# Petrol-electric crop-spraying multirotor

## Who it is for
- Spraying contractors and farmers' groups who work far from mains power. They can buy petrol in any village, but can't charge flight batteries all day.

## What it must do
- Carry 12 L of spray liquid, poured in from a bucket from above between runs.
- Spray a full tank in 6 minutes or less.
- Make its own power in flight: 6 kW continuous at 50 V.
- Fly for at least 30 minutes on one fill of petrol, starting with a full spray tank.
- If the engine stops, stay under power for 3 minutes to land.

## Size and mass
- In flight: no more than 2.7 m long or wide, and 750 mm high.
- On the road: fits a pick-up bed 1.7 m wide and 2.5 m long with its propellers on. The crew makes it ready without tools.
- Dry mass: 40 kg at most, for two people to lift.

## Knocks and ground
- At least 100 mm clear of the ground between its feet, for stubble.
- Takes a level landing at three times its full weight.
- Takes a sideways knock of 30 N at any spray nozzle.

## Environment
- Up to 40 °C, dust, and drift of its own spray.
- Spilt spray liquid must not reach the electronics.

## Business
- 200 aircraft a year.
- A middle-priced product: cost matters, but not above reliability in the air.
- Processes and suppliers are open.

The designer's answer:

**Hovering on 6 kW**

I budget 33 kg dry. With 12 kg of spray and 2.6 kg of petrol (3.5 L) that makes 47.6 kg, or 117 N a rotor if there are four. The generator's power sets the propeller. I expect a 40 inch one to need 4.9 N m at 2,460 rpm, so the four shafts take 4 × 4.9 × 258 = 5.05 kW. With motor and controller losses that is about 29 A an arm, or 5.8 kW. Hover power goes inversely with diameter, so 36 inch propellers would ask 6.4 kW, which is too much.

Six rotors inside 2.7 m, with the same 240 mm between tips, would have to be 0.74 m across. Their discs add up to 2.6 m² against 3.2 m² for my four. That costs 12 % more power, and two more arms of about 2.7 kg each. Four rotors it is, 1,256 mm apart across and 1,372 mm lengthwise, which makes 2,272 × 2,388 mm over the discs.

Each propeller sits straight on a bought outrunner rated at 5.5 N m, with 9 N m at peak. The peak gives 215 N a rotor, 860 N in all, or 1.8 times the weight. It draws up to 300 A from the bus, of which the generator gives 120 A. A 12-cell, 10 Ah battery rated for 250 A supplies the rest. It also starts the engine through the alternator and is the landing reserve: 444 Wh × 0.8 / 5.8 kW = 3.7 minutes.

The generator set is bought, a 111 cc two-stroke twin. Its crankshaft gives 7.5 N m at 8,500 rpm, or 6.7 kW, for 6 kW of electricity.

**Liquid above, engine below**

The spray tank is refilled every few minutes. Under the frame, its wide neck would have to come up through the electronics or out below the arms. I put it on top, with an 86 mm clear opening, and let a narrow sump reach down through the frame so that the outlet stays covered when the aircraft banks. The engine hangs in front of the sump, and the battery behind it. The spray's centre is 90 mm behind the frame's, so a full tank pulls the balance back by about 12 × 90 / 47.6 = 23 mm, which the rotors trim out.

The fuel tank sits ahead of the spray tank and feeds the carburettor by gravity. Its own sump passes right through the bay, so no petrol joint lies among the electronics.

**A frame that takes the arms' bending**

At peak thrust an arm puts 215 N × 0.662 m = 142 N m into its corner. A block screwed to a single plate would pry at that plate. Between two plates, 67 mm from mid-plane to mid-plane, the moment becomes 2.1 kN in the plane of each. So each corner has an aluminium block that fills the height between them, with four M5 screws from above and four from below. The lower ones also hold the skid leg's saddle.

The plates are 2 mm aluminium 6061. Carbon would take less than half a kilogram off each, and about 0.1 kg off each arm tube. The mass limit leaves room, so I don't pay for it.

**Folding without a tool**

Open, the discs are far wider than a pick-up. Folding the arms down fails: a front rotor is 546 mm from its hinge pin, the arm is only 448 mm above the ground, and a skid leg stands below it. The arms therefore fold sideways by 120°, all the same way round.

The joint has to carry 215 × 0.539 = 116 N m. A latch on one side of a 46 mm joint would take some 2.5 kN. I use a union nut instead: a sleeve that screws onto the hinge root and pulls on a collar of the knuckle. At its thread relief, 52 mm outside and 48.4 mm inside, it sees 118 N m / 3,440 mm³ = 34 MPa. The pin has only to guide the fold. Two friction bushes of 3 N m each hold a folded arm where it is left; on a 10° slope it asks about 2 N m.

The arm tube is 35 mm with a 1.5 mm wall. Its most loaded section is where the stub leaves the corner block: 215 × 0.632 / 1,268 mm³ = 107 MPa, less than half of what 6061-T6 yields at.

**Processes for 200 aircraft**

Plates, deck, side panels and tray are laser-cut, and bent where needed. That needs no tooling. Corner blocks, spacers, saddles and motor mounts each have one constant section and are used four or ten at a time, so an extrusion die pays. Hinge parts and sleeves are turned. The hollow tanks are rotomoulded in HDPE, whose moulds are cheap enough for 200 a year. End panels are printed. The small lamp caps and fan cowls are injection moulded.

**Petrol, heat and leads**

The engine stands on four silicone mounts on a 3 mm deck, hung from the frame by four posts. Two fans blow through the cylinders' fins. The last length of fuel line passes a muffler, so it is PTFE tube in a silicone and glass sleeve, both rated for 260 °C, and clipped before the carburettor. Bare, muffler and tailpipe would still face it with their hot metal. So I order the set with a 1 mm aluminium shield round the front of each muffler and over its pipe, 5 mm off them. Towards the cylinder the shield is open, for the cooling air. A quarter-turn cock has its lever outside the frame's edge.

Each arm's two power leads and its signal lead lie in one 11 mm braid. It runs through 15 mm liners beside the hinge pin, and slack in the bay pays out when the arm folds. The spray hoses hang outside, under the arms. The pump, rated at 5 L/min, feeds four nozzles of about 0.6 L/min. The battery's plug is the isolator.

**Building and mending it**

Each arm is bonded in a jig, complete with drive and nozzle, and laid on the bottom plate. The top plate closes over the blocks. Skids, battery tray and engine deck are hung from below. The leads are connected through the top plate's windows before the tanks go on, and propellers come last. To reach the distribution board I take off the spray tank, held by six screws from below; the board then lifts out through the rear window.

**Check against the brief**

- **Spray load:** met. The 12 L mark is 55 mm below the tank's top.
- **Spraying time:** four nozzles give 2.4 L/min, so 5 minutes; to be tested.
- **Power:** missed in heat. 6 kW at 50 V is the set's rating, but there is no margin. Pump, fans and electronics add 0.2 kW to the hover. At 40 °C the thin air adds another 4 %, so a fully laden aircraft draws on its battery until some spray has gone. That asks 5.8 × 1.04 + 0.2 = 6.2 kW, while the engine loses about 8 % between 15 and 40 °C, which leaves 5.5 kW. Before release I must find a generator set and generator controller rated for at least 6.2 / 0.92 = 6.7 kW, and work their extra mass into the hover.
- **Endurance:** at an estimated 1.2 g/s, 30 minutes take 2.2 kg or 2.9 L, and I load 3.5 L; to be tested.
- **Engine stopped:** 3.7 minutes by the sum above, or 3.4 at the hot day's 6.2 kW, both from a full battery; to be tested. With the present generator set, a full load on a hot day takes 6.2 − 5.5 = 0.7 kW from that battery. After about 4 minutes without spraying, less than 3 minutes are left to land.
- **Size in flight:** met, at 2,272 × 2,388 mm and 672 mm high.
- **Folded:** met, at about 1.46 × 1.53 m with propellers on. The blades must be turned along the arms, and the arms folded in the right order.
- **Without tools:** to be tested. The sleeve wants about 8 N m by hand on a smooth 52 mm barrel.
- **Dry mass:** met, at 33 kg.
- **Ground clearance:** met, at about 120 mm under the ignition pickup's lead. The nozzles are at 136 mm.
- **Hard landing:** 350 N a foot gives the leg 350 × 0.155 / 770 mm³ = 70 MPa. The saddles' grip on the legs, the engine mounts and the tank bosses are to be tested. The whole load on one foot would bring its leg to yield.
- **Nozzle knock:** about 55 MPa in the lance tube at its hose slot; the plastic nozzle body is to be tested.
- **Spills:** to be tested. A sponge seal under the tanks is there to keep them out of the bay.
- **Heat, dust and spray drift:** to be tested. Drift can enter the bay by the gap of at least 4 mm round each sump, so the test must include the distribution board.
- **Price:** not costed.

Two weak spots remain. The sleeve's clamp force of 1 kN can't keep the hinge faces shut in hover, so the sleeve works as a ferrule with 0.15 mm of play, and wear there needs watching. Each sleeve needs a hand-released catch that keeps it from unscrewing in flight, and an endurance test must set its wear limit. A shell snapped onto the knuckle, in the 27 mm between sleeve and stop ring, could be that catch, but its shape and its grip against the engine's shake have still to be worked out. The fuel filter hangs above the right muffler's tailpipe. The shield keeps drops off the pipe itself, but it gets hot too, and sheds them close beside the pipe. The filter must move to where a leak can't drip on the exhaust, which takes a new holder and a hose whose lowest point is clear of the pipe.

The model that follows has neither the stronger generator set, nor the catches, nor the filter's new place. It must not fly until they are in and the sleeves' wear limit is set.

design.py (build123d, millimetres) builds the pieces and their assembly, and ends with product, the parts list, where each made piece names the folder of its shop programs. Its other words: bodies: what moves as one, the first standing still; joins: how the copies of a body hold; joints: a tree, each at 0 in the pose drawn; stops: copies that meet at the end of a range; loops: pins that close a linkage; couples: gears, screws, belts and cables; cables: drawn only; order: each copy with the way it comes from, and how far; show: about six seconds of the product at work; carries: the load of its use; yearly: how many are made in a year; spec: the ratings, loads, sizes and flows of such a product; turn: leaves its place by turning; drives: what moves each axis; tools: tool points with their payload; balances: it walks, flies, swims or balances. Part 1 of 4:

FILE: design.py
"""Hybrid petrol-electric spraying quadcopter: 12 L tank, 6 kW generator set, four 40 inch rotors. The nose points to -y."""

import functools
import math

from build123d import *


# Rotors and arms. An arm's frame has its origin under the rotor, on the tube's axis, with x outward.
ROTOR_X, ROTOR_Y, ARM_ANGLE = 628, 686, 39
CORNERS = [(1, -1), (-1, -1), (1, 1), (-1, 1)]  # front right, front left, rear right, rear left
CORNER_NAMES = ["front right", "front left", "rear right", "rear left"]
BLADE_ANGLES = [37, 137, -15, 10]
TUBE_D, TUBE_WALL, TUBE_END = 35, 1.5, 64
FRONT_HINGE, REAR_HINGE, ROOT_FACE = -539, -474, -632
LEAD_SLOT_X, LEAD_SLOT_L, LEAD_SLOT_W, LEAD_SEAL_W, LEAD_SEAL_SQUEEZE = -130, 44, 15, 3, 0.7
# Short M3 screws in the walls of block, hinge and mount back up bond and clamp. Their tips stand in holes of the tubes, and leave the bore free for the leads.
TIP_HOLE, END_GAP = 4, 1  # a tube floats by 0.5 on the tips and stays off its socket's floor, so that the jig alone sets length and level
SIDE_ROWS, SOCKET_ROWS, HEAD_WELL = (-90, 90), (-90, 90, 0), 6.5  # rows of screws, in degrees from the top of the tube
PRESS = 0.03  # reamed holes are so much under the pins and bushes that are pressed into them
TIE_X = -192

# Folding joint, about the faces that meet
SOCKET_D, SOCKET_BORE, NOSE_D = 41, 35.3, 46
ROOT_L, ROOT_SEAT, ROOT_SCREWS = 92, -24, (-35, -51)
KNUCKLE_L, KNUCKLE_SEAT, KNUCKLE_SCREWS = 71, 12, (44, 58)
LOW_HEAD_D, LOW_HEAD_H, SOCKET_SEAT = 6, 0.8, 19.4  # the heads seat at this radius, and the sleeve slides over them
SLEEVE_D, SLEEVE_FROM, SLEEVE_TO, SLEEVE_TRAVEL = 52, -26, 40, 36
LOCK_THREAD, LOCK_PITCH, THREAD_FROM, THREAD_TO = 48, 1.5, -27.5, -10  # on the root
RELIEF_D, RELIEF_FROM, RELIEF_W = 48.4, -12, 3  # behind the sleeve's thread
COLLAR_L, LIP_L, SLIDE_PLAY = 16, 15, 0.15  # the sleeve's lip pulls on the knuckle's collar, and guides the sleeve on the socket
DRAG_RING_X, DRAG_RING_CORD, DRAG_GROOVE_D, DRAG_GROOVE_W = 20, 1.5, 43.7, 2  # in the lip, greased, and squeezed by a tenth
STOP_RING_X, STOP_RING_D, STOP_RING_W, STOP_RING_GAP, STOP_GROOVE_D, STOP_GROOVE_W = COLLAR_L + LIP_L + SLEEVE_TRAVEL, 44, 1.5, 4, 39.5, 1.6  # keeps the unlocked sleeve on the knuckle
LEAD_BORE, LINER_BORE, LINER_L = 17, 15, 12
PIVOT_X, PIVOT_Y, PIVOT_D, PIVOT_L, BUSH_D, BUSH_GRIP = -7, 15, 6, 28, 8, 0.02
TONGUE_W, TONGUE_R, FORK_W, EAR_R, STEP_DEPTH, STEP_R = 16, 6, 16.2, 7, 6, 3.5
FOLD = 120  # sideways, because a skid leg stands under each arm

# Motor mount, controller case and end cap
MOUNT_FROM, MOUNT_TO, MOUNT_D, MOUNT_W, MOUNT_BORE = -65, 57, 41, 62, 35.1
FLANGE_Z, SEAT_Z, MOTOR_Z = 20, 24, 30
LUG_W, LUG_Z, LUG_FROM, LUG_TO, SLIT = 18, -29, -38, 31, 1.5
CLAMP_SCREWS, CLAMP_SCREW_Z = (26, 0, -27), -24.5
MOUNT_SCREWS, MOUNT_SLOTS, MOUNT_SLOT_W, MOUNT_SLOT_L = (0, 29, 49), (13, -15), 8.5, 30
MOUNT_SEAT = MOUNT_D / 2 - 0.3  # spot faces under the heads
MOTOR_BOLTS = [(x, y) for x in (-15, 15) for y in (-26, 26)]  # four M5 on a 60 mm circle
CASE_FROM, CASE_STEP, CASE_TO, CASE_TOP = -176, -60, 55, 45
CASE_SEAM_DEPTH, CASE_SEAM_END = 0.8, -99  # the box's sides step in above the motor's seat, as far as the fins
POCKET_FROM, POCKET_TO, POCKET_W, POCKET_TOP = -167, -66, 44, 39
FIN_FIRST, FIN_PITCH, FIN_COUNT, FIN_GAP, FIN_DEPTH = -101, 7, 10, 4, 4
LID_T, LID_SCREWS = 3, [(-72, -26.5), (-72, 26.5), (-171.5, -15), (-171.5, 15)]
PHASE_Y, PHASE_Z, PHASE_HOLE, PHASE_D = (-7, 0, 7), 35, 5.5, 4
PLATE_WINDOW_D = 40
SEAT_SCREWS, SEAT_SCREW_WELL, SEAT_SCREW_SUNK = [(-28, 0), (28, 0)], 8.5, 2.5  # hold the motor on its case while the phase leads are soldered
CAP_L, CAP_WALL, LENS_RING_D, LENS_RING_W, LENS_RING_H = 17, 2.5, 24, 2.4, 0.8

# Motor and propeller
MOTOR_D, RING_FROM, RING_TO, HUB_Z = 116, 49, 80, 95
MOTOR_SHAFT, SPIGOT_D, SPIGOT_BORE, PROP_BOLT_CIRCLE = 15, 10, 10.1, 23
PROP_HUB_D, PROP_HUB_T, WASHER_D, WASHER_T = 52, 12, 42, 3
# radius, chord, thickness, blade angle, height of the chord's middle; from 170 outward the pitch is 333 (13.1 inch)
BLADE = [(12, 40, 10, 0, 0), (35, 42, 10, 5, 0), (62, 54, 9.5, 14, -1.5), (95, 74, 9, 19, -3), (130, 91, 7.2, 19, -4), (170, 98, 6.7, 17, -4), (220, 93, 6.3, 13.5, -2.5),
         (270, 84, 6, 11, -1), (330, 73, 5, 9, 0.5), (390, 60, 4.2, 7.7, 2), (440, 48, 3.4, 6.9, 3), (475, 36, 2.8, 6.4, 4), (496, 24, 2.2, 6, 4.5), (508, 12, 1.8, 6, 5)]

# Lance
LANCE_FLANGE_D, LANCE_FLANGE_T, LANCE_SOCKET_D, LANCE_SOCKET_L, LANCE_SEAT, LANCE_BORE = 36, 5, 20, 51, 30, 15.25
LANCE_X, LANCE_SCREWS, LANCE_THREAD = 7, [(-13.5, -4.9), (13.5, 4.9)], 8.5
LANCE_D, LANCE_WALL, LANCE_L = 15, 2, 190
HOSE_SLOT_AT, HOSE_SLOT_L, HOSE_SLOT_W = 50, 28, 8
HOSE_D = 6

# Centre frame
PLATE_T, FRAME_Z, FRAME_H = 2, 414, 65
EDGE_BREAK = 0.3  # on both faces of the plates and the engine deck, round the outline and the openings
FLOOR_Z, ROOF_Z = FRAME_Z + PLATE_T, FRAME_Z + PLATE_T + FRAME_H
ARM_Z = FLOOR_Z + FRAME_H / 2
FRAME_X, FRAME_Y, NOSE_X, SHOULDER_Y, SIDE_Y = 157, 325, 117, 313, 263
TAIL_X, TAIL_Y = 35, 388
BLOCK_L, BLOCK_W, BLOCK_END, BLOCK_WEB, BLOCK_BOSS, BLOCK_THREAD = 60, 60, 7, 2.5, 15, 12
BLOCK_X = ROOT_FACE - BLOCK_L / 2
BLOCK_SCREWS = [(x, y) for x in (-20, 20) for y in (-24, 24)]
TANK_BOLT_X, TANK_BOLT_YS, TANK_HOLE = 135, (-227, -115, -40, 95, 227), 7  # the wide holes let the tanks grow with heat
TANK_BOLTS = [(s * TANK_BOLT_X, y) for y in TANK_BOLT_YS for s in (-1, 1)]
PANEL_T, PANEL_LIP, PANEL_TAB, PANEL_TAB_W, LIP_Y = 1, 7, 30, 36, 259
SPACER_D, SPACER_WEB, LOBE_D, LOBE_YS, SPACER_THREAD = 11, 2.5, 7, (-14, 14), 9
SPACER_L = FRAME_H - 2 * PANEL_T
FRAME_SCREWS = [(x, y + lobe) for x, y in TANK_BOLTS for lobe in LOBE_YS]
FACE_T, FACE_SCREW_X, FACE_SCREW_IN = 2.5, 52, 6.5
BEZEL_Z, BEZEL_L, BEZEL_H, BEZEL_T, LAMP_X, LAMP_D = 443, 110, 37, 4, 36, 20
SWITCH_X = 25
WINDOW_R = 15
WINDOWS = [[(x, y, WINDOW_R) for x, y in half] for half in ([(34, -291), (34, -214), (104, -214), (104, -106)], [(80, -62), (80, 78)], [(80, 90), (80, 248)])]  # right halves; the board lifts out through the last
SEAL_OUTLINE, SEAL_T = [(46, -303, 27), (46, -226, 10), (116, -226, 27), (116, -100, 20), (92, -70, 20), (92, 260, 27)], 6
CLINCH_HOLES = {3: 4.2, 4: 5.4}  # for self-clinching standoffs and nuts, by thread
FRONT_GROMMET, REAR_GROMMET, GROMMET_HOLE = (108, -76), (116, 170), 28
GROMMETS = [(s * x, y) for x, y in (REAR_GROMMET, FRONT_GROMMET) for s in (-1, 1)]
# Cushioned clips, as (x, y, heading of the hose or lead); the screw stands beside it
HOSE_CLIP_REACH, LEAD_CLIP_REACH, CLIP_T, CLIP_W, LEAD_D = 9, 7, 1.5, 8, 3
FUEL_CLIPS, SPRAY_CLIPS = [(50, -223, 35), (86, -198, 35)], [(146, 10, -80), (-146, 10, 80)]  # under the frame
GAUGE_CLIPS, IGNITION_CLIP = [(-96, -126, -58), (-70, -168, -58), (-44, -210, -58)], (62, -84, 180)  # under the frame, and on the engine deck
SERVO_CLIPS = [(-162, -108, -90), (-158, -244, -66)]  # on the engine deck, at either end of the left fan plate's flange
DECK_CLIPS = [IGNITION_CLIP, *SERVO_CLIPS]

# Skids
SKID_D, SKID_WALL, SKID_R, SKID_X, SKID_Y = 25, 2, 60, 283, 455
SHOE_D, SHOE_BORE, SHOE_L = 30, 25.1, 80
LEG_START, LEG_KNEE = -690, -590
SADDLE_L, SADDLE_DROP, SADDLE_WALL, SADDLE_BORE = 52, 16, 3, 25.2
SADDLE_FLANGE, SADDLE_EAR, SADDLE_SCREWS, HEAD_BORE = 6, 8, [(-7, 20), (7, 20)], 9.5
LEG_Z = FRAME_Z - SADDLE_DROP

# Tanks: a facet is a point on it, and the heading and elevation of its normal; each has its mirror image.
TANK_Z, TANK_WALL, TANK_R = 487, 2.5, 12
SPRAY_TOP, FUEL_TOP = 634, 594
SPRAY_FACETS = [((0, 0, TANK_Z), 0, -90), ((0, 0, SPRAY_TOP), 0, 90), ((157, 0, 499), 0, 1), ((157, 0, 544), 0, 43), ((0, -82, 499), -90, 1), ((0, -82, 604), -90, 70),
                ((157, -82, 544), -35, 52), ((0, 322, 499), 90, 1), ((157, 263, 499), 34, 1), ((0, 322, 540), 90, 45), ((0, 150, SPRAY_TOP), 90, 68)]
FUEL_FACETS = [((0, 0, TANK_Z), 0, -90), ((0, 0, FUEL_TOP), 0, 90), ((157, 0, 499), 0, 1), ((157, 0, 511), 0, 48), ((0, -85, 499), 90, 1), ((0, -322, 499), -90, 1),
               ((157, -263, 499), -34, 1), ((0, -322, 529), -90, 67), ((116, -322, 529), -15, 54)]
SPRAY_NECK_Y, SPRAY_NECK_D, SPRAY_BOSS, SPRAY_BOSS_D, SPRAY_NECK_TOP, SPRAY_CAP_D = 72, 112, 640, 118, 666, 125
FUEL_NECK_Y, FUEL_NECK_D, FUEL_BOSS, FUEL_NECK_TOP, FUEL_CAP_D = -196, 34, 594, 617, 50
SUMP_X, SUMP_FROM, SUMP_TO, SUMP_Z, SUMP_RISE = 40, -45, 65, 205, 33
OUTLET_Y, OUTLET_D, OUTLET_L = -12, 26.4, 16  # G 3/4
FUEL_SUMP_X, FUEL_SUMP_FROM, FUEL_SUMP_TO, SUMP_GAP = 28, -285, -165, 3  # holds 0.4 L, and goes down through the bay, so that no hose or union lies in it
ELBOW_Y, ELBOW_THREAD, ELBOW_STUB, ELBOW_DROP = -258, 13.2, 10, 5  # G 1/4
COCK_Y, COCK_HALF, COCK_DROP, COCK_LEVER, COCK_HOLES = -184, 11, 11, 24, [(-14, -13), (-14, 13)]  # under the frame's right edge, with the lever outside it
GAUGE_Y, GAUGE_D, GAUGE_H, GAUGE_LUG, GAUGE_LUG_T = -225, 23, 12, 25, 3
BOSS_D, BOSS_L, BOSS_FOOT, FITTING_HOLE = 20, 11, TANK_Z - ROOF_Z - PLATE_T, 12
LEVEL_AT = (10, 262)
TICK_L, TICK_W, TICK_DEPTH, FUEL_TICK_X, FUEL_TICK_ZS = 24, 1.5, 0.4, 32, (505, 520, 548, 563)  # 1.5, 2.5, 4 and 4.5 L
FUEL_FULL_X, FUEL_FULL_Z = -66, 573  # the filling limit
SPRAY_TICK_Z = 578.5  # 12 L
# The holes for the bosses are drilled in a jig once the tank has shrunk, so that they match the frame.
BOSS_HOLES = [(FITTING_HOLE, (x, y, TANK_Z), (0, 0, 1)) for x, y in TANK_BOLTS]
SPRAY_OPENINGS = [(90, (0, SPRAY_NECK_Y, SPRAY_BOSS), (0, 0, -1)), (22, (0, OUTLET_Y, SUMP_Z), (0, 0, 1)), (FITTING_HOLE, (SUMP_X, *LEVEL_AT), (-1, 0, 0)), *BOSS_HOLES[4:]]
FUEL_OPENINGS = [(26, (0, FUEL_NECK_Y, FUEL_BOSS), (0, 0, -1)), (10, (0, ELBOW_Y, FRAME_Z), (0, 0, 1)), (FITTING_HOLE, (0, GAUGE_Y + GAUGE_LUG, FRAME_Z), (0, 0, 1)), *BOSS_HOLES[:4]]

# Engine deck and cylinder fans
DECK_Z, DECK_T, DECK_X, DECK_NOSE_X, DECK_SHOULDER, DECK_REAR = 273, 3, 169, 128, -235, -75
DECK_TOP = DECK_Z + DECK_T
DECK_SLOT_W, DECK_SLOT_END, DRIVER_HOLE = 64, -311, 12
DECK_LUG_X, DECK_LUG_Y = -106, -52  # behind the left wing, for the cleat
CLEAT_AT, CLEAT_HEADING, CLEAT_L, CLEAT_W, CLEAT_H, CLEAT_SCREW_Y = (-60, -74), 122, 52, 14, 12, 21
ALTERNATOR_LEADS, CLEAT_SQUEEZE = [(14, LEAD_D), (7, 8), (-2.5, 8), (-12, 8)], 0.05  # across the cleat, and diameter: rotor sensor and three phases
GUARD_L, GUARD_T, GUARD_GRIP = 48, 1.5, 5
POST_W, POSTS = 16, [(-98, -313), (98, -313), (-145, -90), (145, -90)]
ENGINE_Y, ENGINE_Z = -175, 219
POST_TIE_ZS = (320, 297)  # on the left and the right rear post
ISOLATORS, ISOLATOR_D, ISOLATOR_H = [(s * x, y) for s in (-1, 1) for x, y in ((60, -120), (80, 62))], 20, 15  # the front pair stands clear of the mufflers
FAN_PLATE_X, FAN_PLATE_T, FAN_PLATE_W, FAN_FLANGE, FAN_SCREW_X, FAN_SCREW_Y = 176, 3, 100, 30, 154, 35
LEFT_PLATE_Z, RIGHT_PLATE_Z = 149, 168
FAN_SIZE, FAN_T, FAN_HOLES, FAN_BORE = 80, 38, 71.5, 76  # 80 mm fan frame
COWL_SIZE, COWL_L, COWL_WALL, COWL_BROW, COWL_EDGE_R = 96, 60, 2, 20, 3

# Generator set, about the crankshaft midway between the cylinders
BORE, THROW, ROD_L, CYLINDER_Z, CRANK_D = 45, 17.5, 62, 10, 17
COOLING_PITCH, COOLING_T, COOLING_COUNT = 5, 1.4, 11  # the fins of a cylinder
PISTON_X = math.sqrt(ROD_L**2 - THROW**2)
CARRIER_Z, CARRIER_T = DECK_TOP + ISOLATOR_H - ENGINE_Z, 6
DRUM_D, DRUM_FROM, DRUM_TO = 150, 82, 122
MUFFLER_X, MUFFLER_Y, MUFFLER_D, PIPE_D, PIPE_Z, PIPE_END = 82, -70, 54, 35, -41, -200
SHIELD_GAP, SHIELD_T, SHIELD_TAB_ZS = 5, 1, (-10, 35)  # of the mufflers' heat shields
THROTTLE_AT, SERVO_AT, LEVER_L, LEVER_ANGLE, THROTTLE_SWING = (0, -82), (-10, -122), 14, 217, 75
FILTER_AT, FILTER_LEAN = (110, -335, 337), 17
# The feed tube, from the filter's lower union round the air filter's rim to the carburettor's inlet, which lies on top, midway between the mufflers
UNION_MOUTH, FEED_DROP, FEED_LOW, FEED_LEVEL, FEED_R = 76, 28, (50, -312, 227), 13, 25
FIRE_SLEEVE_D, FIRE_SLEEVE_BORE, FIRE_SLEEVE_GAP, FEED_CLIP_REACH = 8, 6.2, 1, 15
CARB_BOSS, CARB_BOSS_D, CARB_BOSS_THREAD, FEED_HEADING = (21, -99, 22), 8, 7.5, 145  # carries the tube's clip
INLET_D, INLET_FROM, INLET_TO, INLET_DEPTH = 9, 12, 26, 8  # along the tube, from the clip

# Battery tray and what it carries
TRAY_Y, TRAY_X, TRAY_DEPTH, TRAY_Z, TRAY_T, TRAY_TAB = 92, 68, 70, 140, 2, 24
TRAY_BOLTS = [(s * 79, y) for s in (-1, 1) for y in (108, 155)]
BATTERY, STRAP_Z, STRAP_W = (110, 66, 200), 270, 25
UNIT_YS, PUMP_ZS, INVERTER_ZS = (112, 146), (152, 208), (215, 385)
PUMP_AT = (100, 129)
TEE_D, TEE_LUG, TEE_X = 13, 9, 122
TEE_Y, TEE_Z = TRAY_Y - TEE_D / 2, FRAME_Z - TEE_D / 2
TEE_SCREWS = [(s * (TEE_X - TEE_LUG), TEE_Y + TEE_LUG) for s in (1, -1)]

# Electronics
BOARD_Y, BOARD_SIZE, BOARD_R, BOARD_T, BOARD_HOLES, STANDOFF_H = 170, 150, 5, 2, 67, 8
BOARD_Z = FRAME_Z + STANDOFF_H
# Places on the board. Terminals come as plus, minus.
TERMINAL_PITCH = 16
ARM_TERMINALS = [[(sx * 64, (36 if sy > 0 else -40) + s * TERMINAL_PITCH / 2) for s in (1, -1)] for sx, sy in CORNERS]
GENERATOR_TERMINALS, BATTERY_TERMINALS = ((-62, -14), (-62, 10)), ((16, 58), (-16, 58))
BUSH_HOLES = [(GENERATOR_TERMINALS, 8.2), (BATTERY_TERMINALS, 11.2)]  # for soldered-in M6 and M8 bushes
PLUG_ROW, PLUG_ROW_Y, PLUG_PITCH = ["terrain radar", "generator", "fuel gauge", "obstacle radar", "left lamp", "radio", "stop switch", "camera", "right lamp", "ignition switch", "ignition", "level switch", "flow meter"], -64, 8.5
PLUGS = {**{name: ((k - (len(PLUG_ROW) - 1) / 2) * PLUG_PITCH, PLUG_ROW_Y) for k, name in enumerate(PLUG_ROW)},
         **{name: (sx * 64, 56 if sy > 0 else -58.5) for name, (sx, sy) in zip(CORNER_NAMES, CORNERS)},
         **{name: (65, 9.5 - 15.5 * k) for k, name in enumerate(("pump", "left fan", "right fan"))},
         "flight controller": (0, -38), "monitor": (12, -28), "main supply": (8, 36), "standby supply": (-6, 36), "current sensor": (21, 29)}
SOCKET_Y, SOCKET_L, SOCKET_W, SOCKET_SCREW_Y, PLUG_H = 292, 44, 20, 16, 42  # the battery's socket and plug
SENSOR_AT, SENSOR_EYE, SENSOR_EYE_D, SENSOR_FOOT, SENSOR_SCREW_X = (BATTERY_TERMINALS[0][0], 260), 40, 21, 3, 25  # round the battery's plus lead
RADAR_AT, RADIO_AT, RECEIVER_Y, AERIAL_X = (-50, 290), (-105, 20), 356, 75
MAST_L, MAST_SEAT = 95, LANCE_SOCKET_L - LANCE_SEAT  # antenna and compass stand 50 over the spray's level and 160 over the battery's leads, behind the tank
MAST_HOLE = 10
MAST_TOP = ROOF_Z + PLATE_T + MAST_L + 2 * MAST_SEAT

ARMS = [Pos(sx * ROTOR_X, sy * ROTOR_Y, ARM_Z) * Rot(0, 0, math.degrees(math.atan2(sy * math.sin(math.radians(ARM_ANGLE)), sx * math.cos(math.radians(ARM_ANGLE))))) for sx, sy in CORNERS]
HINGE_XS = [FRONT_HINGE, FRONT_HINGE, REAR_HINGE, REAR_HINGE]
HINGES = [arm * Pos(x, 0, 0) for arm, x in zip(ARMS, HINGE_XS)]
ENGINE = Pos(0, ENGINE_Y, ENGINE_Z)
UP = Rot(180, 0, 0)  # a screw that goes in from below
COCK = Pos(FRAME_X - COCK_HALF, COCK_Y, FRAME_Z - COCK_DROP)
CLEAT = Pos(*CLEAT_AT, DECK_TOP + CLEAT_H) * Rot(0, 0, CLEAT_HEADING)
HOSE_CLIPS = [Pos(x, y, FRAME_Z) * Rot(0, 0, heading) * UP for x, y, heading in FUEL_CLIPS + SPRAY_CLIPS]
LEAD_CLIPS = [Pos(x, y, FRAME_Z) * Rot(0, 0, heading) * UP for x, y, heading in GAUGE_CLIPS] + [Pos(x, y, DECK_TOP) * Rot(0, 0, heading) for x, y, heading in DECK_CLIPS]
*GAUGE_HOLDS, IGNITION_HOLD, REAR_SERVO_HOLD, FRONT_SERVO_HOLD = LEAD_CLIPS
FEED_EYE = Pos(CARB_BOSS) * Rot(0, 0, FEED_HEADING + 180)  # about the crankshaft, like the next two; x points up the tube
FEED_CLIP = FEED_EYE * Pos(0, -FEED_CLIP_REACH)
INLET = FEED_CLIP * Pos(0, 0, FIRE_SLEEVE_D / 2 + CLIP_T) * Rot(0, 0, 180)
CLIP_EYES = [clip * Pos(0, reach) for clips, reach in ((HOSE_CLIPS, HOSE_CLIP_REACH), (LEAD_CLIPS, LEAD_CLIP_REACH)) for clip in clips]


def at(place, x=0, y=0, z=0):
    """A point of a local frame, in the product's frame."""
    return (place * Pos(x, y, z)).position


def way(place, x=0, y=0, z=0):
    return at(place, x, y, z) - place.position


def polar(r, angle):
    return r * math.cos(math.radians(angle)), r * math.sin(math.radians(angle))


def mirrored(half):
    """An outline from its right half."""
    return half + [(-p[0], *p[1:]) for p in reversed(half)]


def outline(points, plane=Plane.XY):
    """A sketch through corners (x, y) or (x, y, radius)."""
    with BuildSketch() as sketch:
        Polygon(*[p[:2] for p in points], align=None)
        for x, y, radius in [p for p in points if len(p) == 3]:
            fillet(sketch.vertices().sort_by_distance((x, y, 0))[0], radius)
    return plane * sketch.sketch


def turned(profile, axis=Axis.Z, mode=Mode.ADD):
    """Revolves corners (diameter, place along the axis[, radius])."""
    corners = [((z, d / 2, *r) if axis == Axis.X else (d / 2, z, *r)) for d, z, *r in profile]
    revolve(outline(corners, Plane.XZ if axis == Axis.Z else Plane.XY), axis, mode=mode)


def rod(d, start, end, mode=Mode.ADD):
    length = Vector(end) - Vector(start)
    add(Solid.make_cylinder(d / 2, length.length, Plane(start, z_dir=length)), mode=mode)


def bore(d, start, end):
    rod(d, start, end, Mode.SUBTRACT)


def block(xs, ys, zs, radius=0, along=Axis.Z, mode=Mode.ADD):
    box = Solid.make_box(xs[1] - xs[0], ys[1] - ys[0], zs[1] - zs[0], Plane((xs[0], ys[0], zs[0])))
    add(box.fillet(radius, box.edges().filter_by(along)) if radius else box, mode=mode)


def tapped(size, mouth, direction, depth):
    """A blind thread, drilled three pitches deeper."""
    mouth, direction = Vector(mouth), Vector(direction)
    bore(size, mouth, mouth + direction * depth)
    bore(size - PITCH[size], mouth, mouth + direction * (depth + 3 * PITCH[size]))


def in_rows(xs, rows, radius):
    """Places round a tube that lies along x, each with its z outward."""
    return [Rot(row, 0, 0) * Pos(x, 0, radius) for row in rows for x in xs]


def wall_threads(xs, rows, seat):
    """M3 through a socket's wall, each under a flat seat for the head."""
    for place in in_rows(xs, rows, seat):
        bore(3, at(place), at(place, z=-5))
        bore(HEAD_WELL, at(place), at(place, z=2))


PITCH = {3: 0.5, 4: 0.7, 5: 0.8}
CORNER_SCREWS = [tuple(at(arm, BLOCK_X + x, y))[:2] for arm in ARMS for x, y in BLOCK_SCREWS]
FACE_SCREWS = [(sx * FACE_SCREW_X, sy * (FRAME_Y - FACE_SCREW_IN)) for sy in (-1, 1) for sx in (-1, 1)]
SOCKET_SCREWS = [(0, SOCKET_Y + s * SOCKET_SCREW_Y) for s in (-1, 1)]
SENSOR_SCREWS = [(SENSOR_AT[0] + s * SENSOR_SCREW_X, SENSOR_AT[1]) for s in (-1, 1)]
COCK_SCREWS = [tuple(at(COCK, x, y))[:2] for x, y in COCK_HOLES]
CLIP_SCREWS = [tuple(at(eye))[:2] for eye in CLIP_EYES]
FRAME_CLIP_SCREWS, DECK_CLIP_SCREWS = CLIP_SCREWS[:-len(DECK_CLIPS)], CLIP_SCREWS[-len(DECK_CLIPS):]
CLEAT_SCREWS = [tuple(at(CLEAT, 0, s * CLEAT_SCREW_Y))[:2] for s in (-1, 1)]
MAST_SCREWS = [(x, RECEIVER_Y - y) for x, y in LANCE_SCREWS]
BOARD_POSTS = [(sx * BOARD_HOLES, BOARD_Y + sy * BOARD_HOLES) for sx in (-1, 1) for sy in (-1, 1)]
FRAME_OUTLINE = [(NOSE_X, -FRAME_Y, 3), (NOSE_X, -SHOULDER_Y), (FRAME_X, -SIDE_Y), (FRAME_X, SIDE_Y), (NOSE_X, SHOULDER_Y), (NOSE_X, FRAME_Y, 3)]


# ---------------------------------------------------------------- centre frame
def make_bottom_plate():
    with BuildPart() as plate:
        with BuildSketch():
            add(outline(mirrored(FRAME_OUTLINE)))
            for half, y0, y1 in ((SUMP_X, SUMP_FROM, SUMP_TO), (FUEL_SUMP_X, FUEL_SUMP_FROM, FUEL_SUMP_TO)):
                with Locations((0, (y0 + y1) / 2)):
                    RectangleRounded(2 * (half + SUMP_GAP), y1 - y0 + 2 * SUMP_GAP, TANK_R, mode=Mode.SUBTRACT)
            with Locations(*CORNER_SCREWS, *POSTS):
                Circle(5.5 / 2, mode=Mode.SUBTRACT)
            with Locations(*TANK_BOLTS):
                Circle(TANK_HOLE / 2, mode=Mode.SUBTRACT)
            with Locations(*FRAME_SCREWS, *FACE_SCREWS, *TEE_SCREWS, *SOCKET_SCREWS, *SENSOR_SCREWS, *COCK_SCREWS, *FRAME_CLIP_SCREWS):
                Circle(3.4 / 2, mode=Mode.SUBTRACT)
            with Locations(*TRAY_BOLTS):
                Circle(CLINCH_HOLES[4] / 2, mode=Mode.SUBTRACT)
            with Locations(*BOARD_POSTS):
                Circle(CLINCH_HOLES[3] / 2, mode=Mode.SUBTRACT)
            with Locations(*GROMMETS):
                Circle(GROMMET_HOLE / 2, mode=Mode.SUBTRACT)
            with Locations((0, SOCKET_Y)):
                RectangleRounded(SOCKET_L + 0.6, SOCKET_W + 0.6, 3, mode=Mode.SUBTRACT)
        extrude(amount=PLATE_T)
    return plate.part


def make_top_plate():
    with BuildPart() as plate:
        with BuildSketch():
            add(outline(mirrored(FRAME_OUTLINE + [(TAIL_X, FRAME_Y, 10), (TAIL_X, TAIL_Y, 25)])))
            for half in WINDOWS:
                add(outline(mirrored(half)), mode=Mode.SUBTRACT)
            with Locations(*CORNER_SCREWS):
                Circle(5.5 / 2, mode=Mode.SUBTRACT)
            with Locations(*TANK_BOLTS):
                Circle(TANK_HOLE / 2, mode=Mode.SUBTRACT)
            with Locations(*FRAME_SCREWS, *FACE_SCREWS, *MAST_SCREWS):
                Circle(3.4 / 2, mode=Mode.SUBTRACT)
            with Locations((0, RECEIVER_Y)):
                Circle(MAST_HOLE / 2, mode=Mode.SUBTRACT)
        extrude(amount=PLATE_T)
    return plate.part


def panel_flange(edge):
    """The side panel's flange in plan, from x = edge inward: a narrow lip, and a tab under each spacer."""
    corners = [(edge, -LIP_Y), (-PANEL_LIP, -LIP_Y)]
    for y in TANK_BOLT_YS:
        corners += [(-PANEL_LIP, y - PANEL_TAB_W / 2, 2), (-PANEL_TAB, y - PANEL_TAB_W / 2, 3), (-PANEL_TAB, y + PANEL_TAB_W / 2, 3), (-PANEL_LIP, y + PANEL_TAB_W / 2, 2)]
    return corners + [(-PANEL_LIP, LIP_Y), (edge, LIP_Y)]


def make_side_panel():
    high, t = FRAME_H / 2, PANEL_T
    with BuildPart() as panel:
        channel = [(-PANEL_TAB, high), (0, high, 2 * t), (0, -high, 2 * t), (-PANEL_TAB, -high), (-PANEL_TAB, t - high), (-t, t - high, t), (-t, high - t, t), (-PANEL_TAB, high - t)]
        extrude(outline(channel, Plane.XZ), SIDE_Y, both=True)
        extrude(outline(panel_flange(1)), FRAME_H, both=True, mode=Mode.INTERSECT)
        with Locations(*[(TANK_BOLT_X - FRAME_X, y) for y in TANK_BOLT_YS]):
            Cylinder(TANK_HOLE / 2, 2 * FRAME_H, mode=Mode.SUBTRACT)
            with Locations(*[(0, y) for y in LOBE_YS]):
                Cylinder(3.4 / 2, 2 * FRAME_H, mode=Mode.SUBTRACT)
    return panel.part


def end_panel():
    """The wall that closes either end of the frame, facing -y, with its returns, stiffening rims and screw bosses."""
    deep = FRAME_Y - SHOULDER_Y
    with BuildPart() as panel:
        extrude(outline(mirrored([(NOSE_X, 0, 3), (NOSE_X, deep), (NOSE_X - FACE_T, deep), (NOSE_X - FACE_T, FACE_T, 1)])), FRAME_H, dir=(0, 0, 1))
        for z, inward in ((0, 1), (FRAME_H, -1)):
            block((-85, 85), (1, 7), sorted((z, z + 2 * inward)))
            for x in (-FACE_SCREW_X, FACE_SCREW_X):
                block((x - 4, x + 4), (1, FACE_SCREW_IN + 4), sorted((z, z + 11 * inward)), 1.5)
                bore(2.3, (x, FACE_SCREW_IN, z), (x, FACE_SCREW_IN, z + 9 * inward))
    return panel.part


def make_front_panel():
    z = BEZEL_Z - FLOOR_Z
    with BuildPart() as panel:
        add(end_panel())
        with BuildSketch(Plane.XZ):
            with Locations((0, z)):
                SlotOverall(BEZEL_L, BEZEL_H)
        extrude(amount=BEZEL_T)
        fillet(panel.faces().sort_by(Axis.Y)[0].edges(), 2)
        with BuildSketch(Plane.XZ):
            with Locations((0, z + BEZEL_H / 2)):
                SlotOverall(54, 8)
        extrude(amount=BEZEL_T / 2)
        for x in (-LAMP_X, 0, LAMP_X):
            bore(LAMP_D + 0.4, (x, -BEZEL_T, z), (x, FACE_T, z))
    return panel.part


def make_rear_panel():
    """Carries the two switches and passes the leads of receiver and aerial"""
    with BuildPart() as panel:
        add(end_panel())
        for x, d in ((-SWITCH_X, 6.4), (SWITCH_X, 6.4), (0, 7), (AERIAL_X, 6.8)):
            bore(d, (x, 0, FRAME_H / 2), (x, FACE_T, FRAME_H / 2))
    return panel.part


def spacer_section():
    """A ring for the tank's screw, between two lobes for the frame's own."""
    with BuildSketch() as section:
        Circle(SPACER_D / 2)
        Rectangle(SPACER_WEB, LOBE_YS[1] - LOBE_YS[0])
        with Locations(*[(0, y) for y in LOBE_YS]):
            Circle(LOBE_D / 2)
        fillet([v for v in section.vertices() if abs(abs(v.X) - SPACER_WEB / 2) < 0.01], 1)
        Circle(TANK_HOLE / 2, mode=Mode.SUBTRACT)
    return section.sketch


def make_spacer():
    """Two screws at each end hold it, the side panel's tab and the plate together, with or without the tanks"""
    with BuildPart() as spacer:
        extrude(spacer_section(), SPACER_L)
        for y in LOBE_YS:
            tapped(3, (0, y, 0), (0, 0, 1), SPACER_THREAD)
            tapped(3, (0, y, SPACER_L), (0, 0, -1), SPACER_THREAD)
    return spacer.part


def block_section():
    """In plan: two end walls with the screws' bosses, and a web on either side of the tube."""
    end, boss, web = BLOCK_L / 2, BLOCK_L / 2 - BLOCK_BOSS, SOCKET_D / 2
    with BuildSketch() as section:
        add(outline(mirrored([(boss, -web, 3), (boss, -BLOCK_W / 2, 2), (end, -BLOCK_W / 2, 4), (end, BLOCK_W / 2, 4), (boss, BLOCK_W / 2, 2), (boss, web, 3)])))
        RectangleRounded(BLOCK_L - 2 * BLOCK_END, SOCKET_D - 2 * BLOCK_WEB, 2, mode=Mode.SUBTRACT)
    return section.sketch


def make_arm_block():
    """Stands solid between the plates and closes the frame's corner; the stub is bonded through it along x, and locked by two screws where it doesn't bend"""
    end, high = BLOCK_L / 2, FRAME_H / 2
    with BuildPart() as arm_block:
        extrude(block_section(), high, both=True)
        turned([(0, end), (SOCKET_BORE + 1, end), (SOCKET_BORE, end - 0.5), (SOCKET_BORE, -end), (0, -end)], Axis.X, Mode.SUBTRACT)
        bore(3, (0, -BLOCK_W, 0), (0, BLOCK_W, 0))
        for x, y in BLOCK_SCREWS:
            for s in (-1, 1):
                tapped(5, (x, y, s * high), (0, 0, -s), BLOCK_THREAD)
    return arm_block.part


def saddle_section():
    """About the leg tube's axis: a ring under a flange that lies solid on the plate, with an ear for the clamp screws on one side."""
    half, under, ring = BLOCK_W / 2, SADDLE_DROP - SADDLE_FLANGE, SKID_D / 2 + SADDLE_WALL
    with BuildSketch() as section:
        add(outline([(0, -SADDLE_EAR), (half, -SADDLE_EAR, 2), (half, SADDLE_DROP, 1), (-half, SADDLE_DROP, 1), (-half, under, 1), (-ring, under, 3), (-ring, 0), (0, 0)]))
        Circle(ring)
        Circle(SADDLE_BORE / 2, mode=Mode.SUBTRACT)
    return section.sketch


def make_leg_saddle():
    with BuildPart() as saddle:
        extrude(Plane.YZ * saddle_section(), SADDLE_L / 2, both=True)
        block((-SADDLE_L, SADDLE_L), (0, BLOCK_W), (-SLIT / 2, SLIT / 2), mode=Mode.SUBTRACT)
        with Locations(Plane.XY.reverse().offset(SADDLE_EAR)), Locations(*BLOCK_SCREWS):
            CounterBoreHole(5.5 / 2, HEAD_BORE / 2, SADDLE_EAR + SADDLE_DROP - SADDLE_FLANGE)
        for x, y in SADDLE_SCREWS:
            bore(4.5, (x, y, -SADDLE_EAR), (x, y, 0))
            bore(4, (x, y, 0), (x, y, SADDLE_DROP))
    return saddle.part


def skid_corners():
    """The centre line of the right skid, from its front saddle to its rear one."""
    front = [at(ARMS[0], x, 0, LEG_Z - ARM_Z) for x in (LEG_START, LEG_KNEE)] + [Vector(SKID_X, -SKID_Y, SHOE_D / 2)]
    return front + [Vector(p.X, -p.Y, p.Z) for p in reversed(front)]


def skid_path():
    """Straights and bends, as (start, end) and (start, middle, end)."""
    corners = skid_corners()
    runs, here = [], corners[0]
    for before, corner, after in zip(corners, corners[1:], corners[2:]):
        into, out = (corner - before).normalized(), (after - corner).normalized()
        half = math.radians(into.get_angle(out)) / 2
        reach = SKID_R * math.tan(half)
        runs += [(here, corner - into * reach), (corner - into * reach, corner + (out - into).normalized() * SKID_R * (1 / math.cos(half) - 1), here := corner + out * reach)]
    return runs + [(here, corners[-1])]


def make_skid():
    """Bent in the solution-treated state, and then aged to T6."""
    runs = skid_path()
    with BuildPart() as skid:
        with BuildLine() as path:
            for run in runs:
                Line(*run) if len(run) == 2 else ThreePointArc(*run)
        with BuildSketch(Plane(runs[0][0], z_dir=runs[0][1] - runs[0][0])):
            Circle(SKID_D / 2)
            Circle(SKID_D / 2 - SKID_WALL, mode=Mode.SUBTRACT)
        sweep(path=path.line)
    return skid.part


def make_skid_shoe():
    with BuildPart() as shoe:
        with BuildSketch(Plane.XZ):
            Circle(SHOE_D / 2)
            Circle(SHOE_BORE / 2, mode=Mode.SUBTRACT)
        extrude(amount=SHOE_L / 2, both=True)
    return shoe.part


# ---------------------------------------------------------------- arms
def arm_tube(start, end, holes):
    with BuildPart() as tube:
        with BuildSketch(Plane.YZ.offset(start)):
            Circle(TUBE_D / 2)
            Circle(TUBE_D / 2 - TUBE_WALL, mode=Mode.SUBTRACT)
        extrude(amount=end - start)
        for place in holes:
            bore(TIP_HOLE, at(place), at(place, z=-2 * TUBE_WALL))
    return tube.part


def stub_plan(hinge):
    """Its two ends, and the holes for the screws' tips."""
    return ROOT_FACE - BLOCK_L, hinge + ROOT_SEAT - END_GAP, in_rows([BLOCK_X], SIDE_ROWS, TUBE_D / 2) + in_rows([hinge + x for x in ROOT_SCREWS], SOCKET_ROWS, TUBE_D / 2)


def boom_plan(hinge):
    return hinge + KNUCKLE_SEAT + END_GAP, TUBE_END, in_rows([hinge + x for x in KNUCKLE_SCREWS], SOCKET_ROWS, TUBE_D / 2) + in_rows(MOUNT_SCREWS, SIDE_ROWS, TUBE_D / 2)


def stub(hinge):
    return arm_tube(*stub_plan(hinge))


def boom(hinge):
    with BuildPart() as tube:
        add(arm_tube(*boom_plan(hinge)))
        with BuildSketch():
            with Locations((LEAD_SLOT_X, 0)):
                SlotOverall(LEAD_SLOT_L, LEAD_SLOT_W)
        extrude(amount=TUBE_D, mode=Mode.SUBTRACT)
    return tube.part


def make_front_stub():
    return stub(FRONT_HINGE)


def make_rear_stub():
    return stub(REAR_HINGE)


def make_front_arm_tube():
    return boom(FRONT_HINGE)


def make_rear_arm_tube():
    return boom(REAR_HINGE)


ROOT_OUTSIDE = [(NOSE_D - 1, 0), (NOSE_D, -0.5), (NOSE_D, THREAD_TO), (LOCK_THREAD, THREAD_TO - 1), (LOCK_THREAD, THREAD_FROM + 1), (NOSE_D, THREAD_FROM), (SOCKET_D, THREAD_FROM),
                (SOCKET_D, 0.5 - ROOT_L), (SOCKET_D - 1, -ROOT_L)]
ROOT_INSIDE = [(SOCKET_BORE + 1, -ROOT_L), (SOCKET_BORE, 0.5 - ROOT_L), (SOCKET_BORE, ROOT_SEAT), (LEAD_BORE, ROOT_SEAT), (LEAD_BORE, 0)]


def fork_floor(reach):
    """A point on the floor of the root's slot, on which the tongue's flank stops."""
    return Vector(PIVOT_X, PIVOT_Y) + Vector(polar(TONGUE_R, FOLD + 90)) + Vector(polar(reach, FOLD))


def make_hinge_root():
    """Forked for the knuckle's tongue. The sleeve finds its nose, screws on behind it, and draws the knuckle's face against it."""
    flat = PIVOT_Y + EAR_R
    with BuildPart() as root:
        turned(ROOT_OUTSIDE + ROOT_INSIDE, Axis.X)
        corner = [(0, 0), (0, flat, EAR_R), (THREAD_FROM - 0.5, flat), (THREAD_FROM - 0.5, 30), (5, 30), (5, 0)]
        extrude(outline(corner), NOSE_D, both=True, mode=Mode.SUBTRACT)
        extrude(outline([tuple(fork_floor(30))[:2], tuple(fork_floor(-30))[:2], (20, 40)]), FORK_W / 2, both=True, mode=Mode.SUBTRACT)
        bore(10, (PIVOT_X, PIVOT_Y, PIVOT_L / 2), (PIVOT_X, PIVOT_Y, NOSE_D))
        bore(PIVOT_D - PRESS, (PIVOT_X, PIVOT_Y, -NOSE_D), (PIVOT_X, PIVOT_Y, NOSE_D))
        wall_threads(ROOT_SCREWS, SOCKET_ROWS, SOCKET_SEAT)
    return root.part


KNUCKLE_OUTSIDE = [(SOCKET_D - 2, KNUCKLE_L), (SOCKET_D, KNUCKLE_L - 1), (SOCKET_D, COLLAR_L), (NOSE_D - 1, COLLAR_L), (NOSE_D, COLLAR_L - 0.5), (NOSE_D, PIVOT_X - TONGUE_R - 0.5)]
STOP_GROOVE = [STOP_RING_X + (STOP_RING_W + s * STOP_GROOVE_W) / 2 for s in (-1, 1)]
KNUCKLE_INSIDE = [(LEAD_BORE, PIVOT_X - TONGUE_R - 0.5), (LEAD_BORE, KNUCKLE_SEAT), (SOCKET_BORE, KNUCKLE_SEAT), (SOCKET_BORE, KNUCKLE_L - 0.5), (SOCKET_BORE + 1, KNUCKLE_L)]

def make_hinge_knuckle():
    """Carries the tongue, the collar on which the sleeve pulls, and the sleeve's stop ring."""
    inner, outer = PIVOT_Y - TONGUE_R, PIVOT_Y + TONGUE_R
    with BuildPart() as knuckle:
        turned(KNUCKLE_OUTSIDE + KNUCKLE_INSIDE, Axis.X)
        split(bisect_by=Plane.YZ)
        relief = mirrored([(30, 30), (30, inner), (TONGUE_W / 2, inner, STEP_R), (TONGUE_W / 2, outer)])
        extrude(outline(relief, Plane.ZY), STEP_DEPTH, dir=(1, 0, 0), mode=Mode.SUBTRACT)
        with BuildSketch():
            with Locations((PIVOT_X, PIVOT_Y)):
                Circle(TONGUE_R)
                Rectangle(-PIVOT_X, 2 * TONGUE_R, align=(Align.MIN, Align.CENTER))
                Circle((BUSH_D - PRESS) / 2, mode=Mode.SUBTRACT)
        extrude(amount=TONGUE_W / 2, both=True)
        near, far = STOP_GROOVE
        turned([(STOP_GROOVE_D, near), (SLEEVE_D, near), (SLEEVE_D, far), (STOP_GROOVE_D, far)], Axis.X, Mode.SUBTRACT)
        wall_threads(KNUCKLE_SCREWS, SOCKET_ROWS, SOCKET_SEAT)
    return knuckle.part


SLEEVE_BORE, LIP_BORE = NOSE_D + SLIDE_PLAY, SOCKET_D + SLIDE_PLAY
SLEEVE_OUTSIDE = [(SLEEVE_D - 2, SLEEVE_FROM), (SLEEVE_D, SLEEVE_FROM + 1), (SLEEVE_D, SLEEVE_TO - 2), (SLEEVE_D - 4, SLEEVE_TO)]
SLEEVE_TAIL = [(STOP_RING_D + 2, SLEEVE_TO), (STOP_RING_D + 1, SLEEVE_TO - 0.5), (STOP_RING_D + 1, COLLAR_L + LIP_L), (LIP_BORE, COLLAR_L + LIP_L)]
SLEEVE_LIP = [(SLEEVE_BORE, COLLAR_L), (LIP_BORE + 1, COLLAR_L), (LIP_BORE, COLLAR_L + 0.5)]
SLEEVE_GROOVES = [(RELIEF_D, RELIEF_FROM, RELIEF_W), (DRAG_GROOVE_D, DRAG_RING_X - DRAG_GROOVE_W / 2, DRAG_GROOVE_W)]


def make_lock_sleeve():
    """A union nut: 8 N m on its greased thread clamp the hinge's faces with 1 kN, and at full thrust its wall carries the arm with 35 MPa."""
    with BuildPart() as sleeve:
        turned(SLEEVE_OUTSIDE + SLEEVE_TAIL + SLEEVE_LIP[::-1] + [(SLEEVE_BORE, RELIEF_FROM), (LOCK_THREAD, RELIEF_FROM), (LOCK_THREAD, SLEEVE_FROM)], Axis.X)
        for d, start, wide in SLEEVE_GROOVES:
            turned([(0, start), (d, start), (d, start + wide), (0, start + wide)], Axis.X, Mode.SUBTRACT)
    return sleeve.part


def mount_section():
    with BuildSketch() as section:
        Circle(MOUNT_D / 2)
        add(outline(mirrored([(LUG_W / 2, LUG_Z, 1), (LUG_W / 2, 0), (12, 0), (12, FLANGE_Z, 1.5), (MOUNT_W / 2, FLANGE_Z), (MOUNT_W / 2, SEAT_Z)])))
        Circle(MOUNT_BORE / 2, mode=Mode.SUBTRACT)
    return section.sketch


# Seen from the side: the swept inboard end of the ring, and the nose of the lugs
MOUNT_TAIL = [(LUG_FROM + 1, LUG_Z - 1), (LUG_FROM - 4, 10, 26), (MOUNT_FROM - 1, FLANGE_Z - 3)]
MOUNT_CHIN = [(MOUNT_TO + 1, -MOUNT_D / 2), (LUG_TO + 4, -MOUNT_D / 2, 6), (LUG_TO - 1, LUG_Z - 1)]


def make_motor_mount():
    with BuildPart() as mount:
        extrude(Plane.YZ.offset(MOUNT_FROM) * mount_section(), MOUNT_TO - MOUNT_FROM, dir=(1, 0, 0))
        extrude(outline(MOUNT_TAIL + [(MOUNT_FROM - 1, LUG_Z - 1)], Plane.XZ), MOUNT_W, both=True, mode=Mode.SUBTRACT)
        extrude(outline(MOUNT_CHIN + [(MOUNT_TO + 1, LUG_Z - 1)], Plane.XZ), MOUNT_W, both=True, mode=Mode.SUBTRACT)
        with BuildSketch(Plane.XZ):
            with Locations(*[(x, 0) for x in MOUNT_SLOTS]):
                SlotOverall(MOUNT_SLOT_L, MOUNT_SLOT_W, rotation=90)
        extrude(amount=MOUNT_W, both=True, mode=Mode.SUBTRACT)
        block((MOUNT_FROM, MOUNT_TO), (-SLIT / 2, SLIT / 2), (LUG_Z, 0), mode=Mode.SUBTRACT)
        wall_threads(MOUNT_SCREWS, SIDE_ROWS, MOUNT_SEAT)
        for x in CLAMP_SCREWS:
            bore(3.4, (x, 0, CLAMP_SCREW_Z), (x, LUG_W, CLAMP_SCREW_Z))
            bore(3, (x, 0, CLAMP_SCREW_Z), (x, -LUG_W, CLAMP_SCREW_Z))
        for x, y in MOTOR_BOLTS:
            bore(5.5, (x, y, FLANGE_Z), (x, y, SEAT_Z))
        for x, y in LANCE_SCREWS:
            tapped(3, (LANCE_X + x, y, LUG_Z), (0, 0, 1), LANCE_THREAD)
    return mount.part


CASE_PLAN = [(CASE_FROM, -MOUNT_W / 2, 2), (CASE_TO, -MOUNT_W / 2, 20), (CASE_TO, MOUNT_W / 2, 20), (CASE_FROM, MOUNT_W / 2, 2)]
FIN_XS = [FIN_FIRST - k * FIN_PITCH for k in range(FIN_COUNT)]


def case_seam(side):
    """In plan: the step in one side of the box, from its run-out at the fins."""
    wall = side * (MOUNT_W / 2 - CASE_SEAM_DEPTH)
    return [(CASE_SEAM_END, wall + side * 7), (CASE_SEAM_END, wall, 6), (CASE_STEP + 6, wall)]


def make_controller_case():
    """The motor's seat plate and the finned box of its speed controller, in one."""
    with BuildPart() as case:
        extrude(outline(CASE_PLAN, Plane.XY.offset(SEAT_Z)), CASE_TOP - SEAT_Z, dir=(0, 0, 1))
        block((CASE_STEP, CASE_TO), (-MOUNT_W, MOUNT_W), (MOTOR_Z, CASE_TOP), mode=Mode.SUBTRACT)
        block((POCKET_FROM, POCKET_TO), (-POCKET_W / 2, POCKET_W / 2), (SEAT_Z, POCKET_TOP), 6, mode=Mode.SUBTRACT)
        with BuildSketch(Plane.XY.offset(CASE_TOP)):
            with Locations(*[(x, 0) for x in FIN_XS]):
                Rectangle(FIN_GAP, MOUNT_W)
        extrude(amount=-FIN_DEPTH, mode=Mode.SUBTRACT)
        with BuildSketch(Plane.XY.offset(CASE_TOP)):
            with Locations(*[(x, s * MOUNT_W / 2) for x in FIN_XS for s in (-1, 1)]):
                SlotOverall(2 * FIN_DEPTH + FIN_GAP, FIN_GAP, rotation=90)
        extrude(amount=SEAT_Z - CASE_TOP, mode=Mode.SUBTRACT)
        for s in (-1, 1):
            extrude(outline(case_seam(s) + [(CASE_STEP + 6, s * MOUNT_W)], Plane.XY.offset(MOTOR_Z)), CASE_TOP - MOTOR_Z, dir=(0, 0, 1), mode=Mode.SUBTRACT)
        bore(PLATE_WINDOW_D, (0, 0, SEAT_Z), (0, 0, MOTOR_Z))
        for x, y in MOTOR_BOLTS:
            bore(5.5, (x, y, SEAT_Z), (x, y, MOTOR_Z))
        with Locations(Plane.XY.reverse().offset(-SEAT_Z)), Locations(*SEAT_SCREWS):
            CounterBoreHole(4.5 / 2, SEAT_SCREW_WELL / 2, SEAT_SCREW_SUNK)
        for x, y in LID_SCREWS:
            tapped(3, (x, y, SEAT_Z), (0, 0, 1), 7)
        for y in PHASE_Y:
            bore(PHASE_HOLE, (CASE_STEP, y, PHASE_Z), (POCKET_TO, y, PHASE_Z))
    return case.part


def make_controller_lid():
    with BuildPart() as lid:
        with BuildSketch():
            with Locations((CASE_FROM, 0)):
                RectangleRounded(MOUNT_FROM - 0.5 - CASE_FROM, MOUNT_W, 2, align=(Align.MIN, Align.CENTER))
            with Locations((LEAD_SLOT_X, 0)):
                SlotOverall(LEAD_SLOT_L, LEAD_SLOT_W, mode=Mode.SUBTRACT)
            with Locations(*LID_SCREWS):
                Circle(3.4 / 2, mode=Mode.SUBTRACT)
        extrude(amount=LID_T)
    return lid.part


def make_lead_seal():
    """A rubber saddle round the leads, between lid and tube; it lies on its flat face"""
    axis = SEAT_Z - LID_T
    with BuildPart() as seal:
        with BuildSketch():
            SlotOverall(LEAD_SLOT_L + 2 * LEAD_SEAL_W, LEAD_SLOT_W + 2 * LEAD_SEAL_W)
            SlotOverall(LEAD_SLOT_L, LEAD_SLOT_W, mode=Mode.SUBTRACT)
        extrude(amount=axis / 2)
        bore(TUBE_D - 2 * LEAD_SEAL_SQUEEZE, (-LEAD_SLOT_L, 0, axis), (LEAD_SLOT_L, 0, axis))
    return seal.part


def make_end_cap():
    """The dome over the navigation lamp, from the mount's end outward."""
    seat = TUBE_END + 1.6 - MOUNT_TO
    with BuildPart() as cap:
        extrude(outline(mirrored([(15, 10), (13, MOTOR_Z, 4)]), Plane.YZ), CAP_WALL, dir=(1, 0, 0))
        turned([(0, 0), (MOUNT_D + 1, 0), (MOUNT_D, 9, 8), (MOUNT_D - 9, CAP_L, 4), (0, CAP_L)], Axis.X)
        turned([(LENS_RING_D - 2 * LENS_RING_W, CAP_L), (LENS_RING_D, CAP_L), (LENS_RING_D - LENS_RING_W, CAP_L + LENS_RING_H, 1)], Axis.X)
        turned([(0, 0), (TUBE_D + 0.4, 0), (TUBE_D + 0.2, seat), (TUBE_D - 1.5, seat), (TUBE_D - 6.5, CAP_L - CAP_WALL, 2), (0, CAP_L - CAP_WALL)], Axis.X, Mode.SUBTRACT)
    return cap.part


def aerofoil(radius, chord, thick, angle, height):
    """The blade's section: its leading edge is on +y, and no part of it overhangs another."""
    def point(back, up):
        y = chord * (0.42 - back)
        return radius, y, height + chord * (0.5 - back) * math.tan(math.radians(angle)) + up
    camber = 0.05 * chord * min(1, angle / 6)
    sides = [[point(0, 0), point(0.006, s * (0.42 * thick + 0.3)), point(0.25, s * 0.78 * thick + camber), point(0.65, s * 0.32 * thick + camber), point(0.994, s * (0.12 * thick + 0.7)), point(1, 0)] for s in (1, -1)]
    return Wire([Edge.make_bezier(*side) for side in sides])


@functools.cache
def make_left_propeller():
    """Carbon skins on a foam core, with a solid hub; it turns anticlockwise seen from above."""
    with BuildPart() as propeller:
        turned([(0, -PROP_HUB_T / 2), (PROP_HUB_D - 1, -PROP_HUB_T / 2, 1), (PROP_HUB_D, 0), (PROP_HUB_D - 1, PROP_HUB_T / 2, 1), (0, PROP_HUB_T / 2)])
        with PolarLocations(0, 2):
            add(Solid.make_loft([aerofoil(*row) for row in BLADE]))
        Hole(SPIGOT_BORE / 2)
        with PolarLocations(PROP_BOLT_CIRCLE / 2, 4, 45):
            Hole(4.2 / 2)
    return propeller.part


def make_right_propeller():
    with BuildPart() as propeller:
        add(make_left_propeller())
        mirror(about=Plane.XZ, mode=Mode.REPLACE)
    return propeller.part


def make_propeller_washer():
    with BuildPart() as washer:
        with BuildSketch():
            Circle(WASHER_D / 2)
            Circle(SPIGOT_D / 2, mode=Mode.SUBTRACT)
            with PolarLocations(PROP_BOLT_CIRCLE / 2, 4, 45):
                Circle(4.5 / 2, mode=Mode.SUBTRACT)
        extrude(amount=WASHER_T)
    return washer.part


LANCE_OUTSIDE = [(LANCE_SOCKET_D - 1, -LANCE_SOCKET_L), (LANCE_SOCKET_D, 0.5 - LANCE_SOCKET_L), (LANCE_SOCKET_D, -LANCE_FLANGE_T), (LANCE_FLANGE_D - 2, -LANCE_FLANGE_T),
                 (LANCE_FLANGE_D, 1 - LANCE_FLANGE_T), (LANCE_FLANGE_D, 0)]
LANCE_GROOVES, LANCE_GROOVE_W, LANCE_GROOVE_D = (-39, -46), 2, 18.5


def make_lance_socket():
    """Also the foot and the head of the mast."""
    seat = LANCE_SEAT - LANCE_SOCKET_L
    with BuildPart() as socket:
        turned(LANCE_OUTSIDE + [(LANCE_D - 2, 0), (LANCE_D - 2, seat), (LANCE_BORE, seat), (LANCE_BORE, 0.5 - LANCE_SOCKET_L), (LANCE_BORE + 1, -LANCE_SOCKET_L)])
        for z in LANCE_GROOVES:
            turned([(LANCE_GROOVE_D, z), (LANCE_FLANGE_D, z), (LANCE_FLANGE_D, z + LANCE_GROOVE_W), (LANCE_GROOVE_D, z + LANCE_GROOVE_W)], mode=Mode.SUBTRACT)
        with Locations(*LANCE_SCREWS):
            Hole(3.4 / 2)
    return socket.part


def make_lance_tube():
    with BuildPart() as tube:
        with BuildSketch():
            Circle(LANCE_D / 2)
            Circle(LANCE_D / 2 - LANCE_WALL, mode=Mode.SUBTRACT)
        extrude(amount=-LANCE_L)
        with BuildSketch(Plane.YZ):
            with Locations((0, -HOSE_SLOT_AT)):
                SlotOverall(HOSE_SLOT_L, HOSE_SLOT_W, rotation=90)
        extrude(amount=-LANCE_D, mode=Mode.SUBTRACT)
    return tube.part


def make_mast_tube():
    """A length of the lances' tube; the receiver's lead runs inside it"""
    with BuildPart() as tube:
        with BuildSketch():
            Circle(LANCE_D / 2)
            Circle(LANCE_D / 2 - LANCE_WALL, mode=Mode.SUBTRACT)
        extrude(amount=MAST_L)
    return tube.part


# ---------------------------------------------------------------- tanks
def faceted(facets, radius, inset):
    """The body that the facets bound, its edges rounded, taken inset inside them."""
    with BuildPart() as body:
        Box(2000, 2000, 2000)
        for (x, y, z), heading, elevation in facets:
            out, up = polar(1, elevation)
            across, along = polar(out, heading)
            for side in (1, -1) if x else (1,):
                normal = Vector(side * across, along, up)
                split(bisect_by=Plane(Vector(side * x, y, z) - normal * radius, z_dir=normal), keep=Keep.BOTTOM)
        offset(amount=radius - inset, kind=Kind.ARC)
    return body.part


def blend(part, low, high, radius):
    """Fillets the hollow edges that lie within a box."""
    inside = [e for e in part.edges() if all(a <= u and v <= b for a, u, v, b in zip(low, e.bounding_box().min, e.bounding_box().max, high))]
    fillet([e for e in inside if e.is_interior], radius)


def sump(half, y0, y1, floor):
    """The facets of a well under a tank's floor, drafted by a degree."""
    return [((half, 0, TANK_Z), 0, -1), ((0, y0, TANK_Z), -90, -1), ((0, y1, TANK_Z), 90, -1), ((0, 0, floor), 0, -90), ((0, 0, TANK_Z + 40), 0, 90)]


def ticks(facets, xs, ys, heights):
    """Engraves level marks where the skin lies within xs and ys."""
    with BuildPart() as marks:
        for z in heights:
            block(xs, ys, (z - TICK_W / 2, z + TICK_W / 2))
        add(faceted(facets, TANK_R, TICK_DEPTH), mode=Mode.SUBTRACT)
    add(marks.part, mode=Mode.SUBTRACT)


SUMP_FACETS = sump(SUMP_X, SUMP_FROM, SUMP_TO, SUMP_Z) + [((0, SUMP_TO, SUMP_Z + SUMP_RISE), 90, -55)]


@functools.cache
def spray_body(inset):
    """Outside of the spray tank, or its room."""
    with BuildPart() as body:
        add(faceted(SPRAY_FACETS, TANK_R, inset))
        add(faceted(SUMP_FACETS, TANK_R, inset))
        blend(body, (-70, -70, SUMP_Z - 1), (70, 140, TANK_Z + 20), 1 + inset)
        with BuildPart(mode=Mode.PRIVATE) as boss:
            top, foot, d = SPRAY_BOSS - inset, SPRAY_TOP - inset, SPRAY_BOSS_D - 2 * inset
            turned([(0, foot - 20), (d + 10, foot - 20), (d + 10, foot), (d, foot, 1 + inset), (d, top, 4 - inset), (0, top)])
        with Locations((0, SPRAY_NECK_Y)):
            add(boss.part)
        if not inset:
            ticks(SPRAY_FACETS, (0, FRAME_X), (SPRAY_NECK_Y - TICK_L, SPRAY_NECK_Y + TICK_L), [SPRAY_TICK_Z])
    return body.part
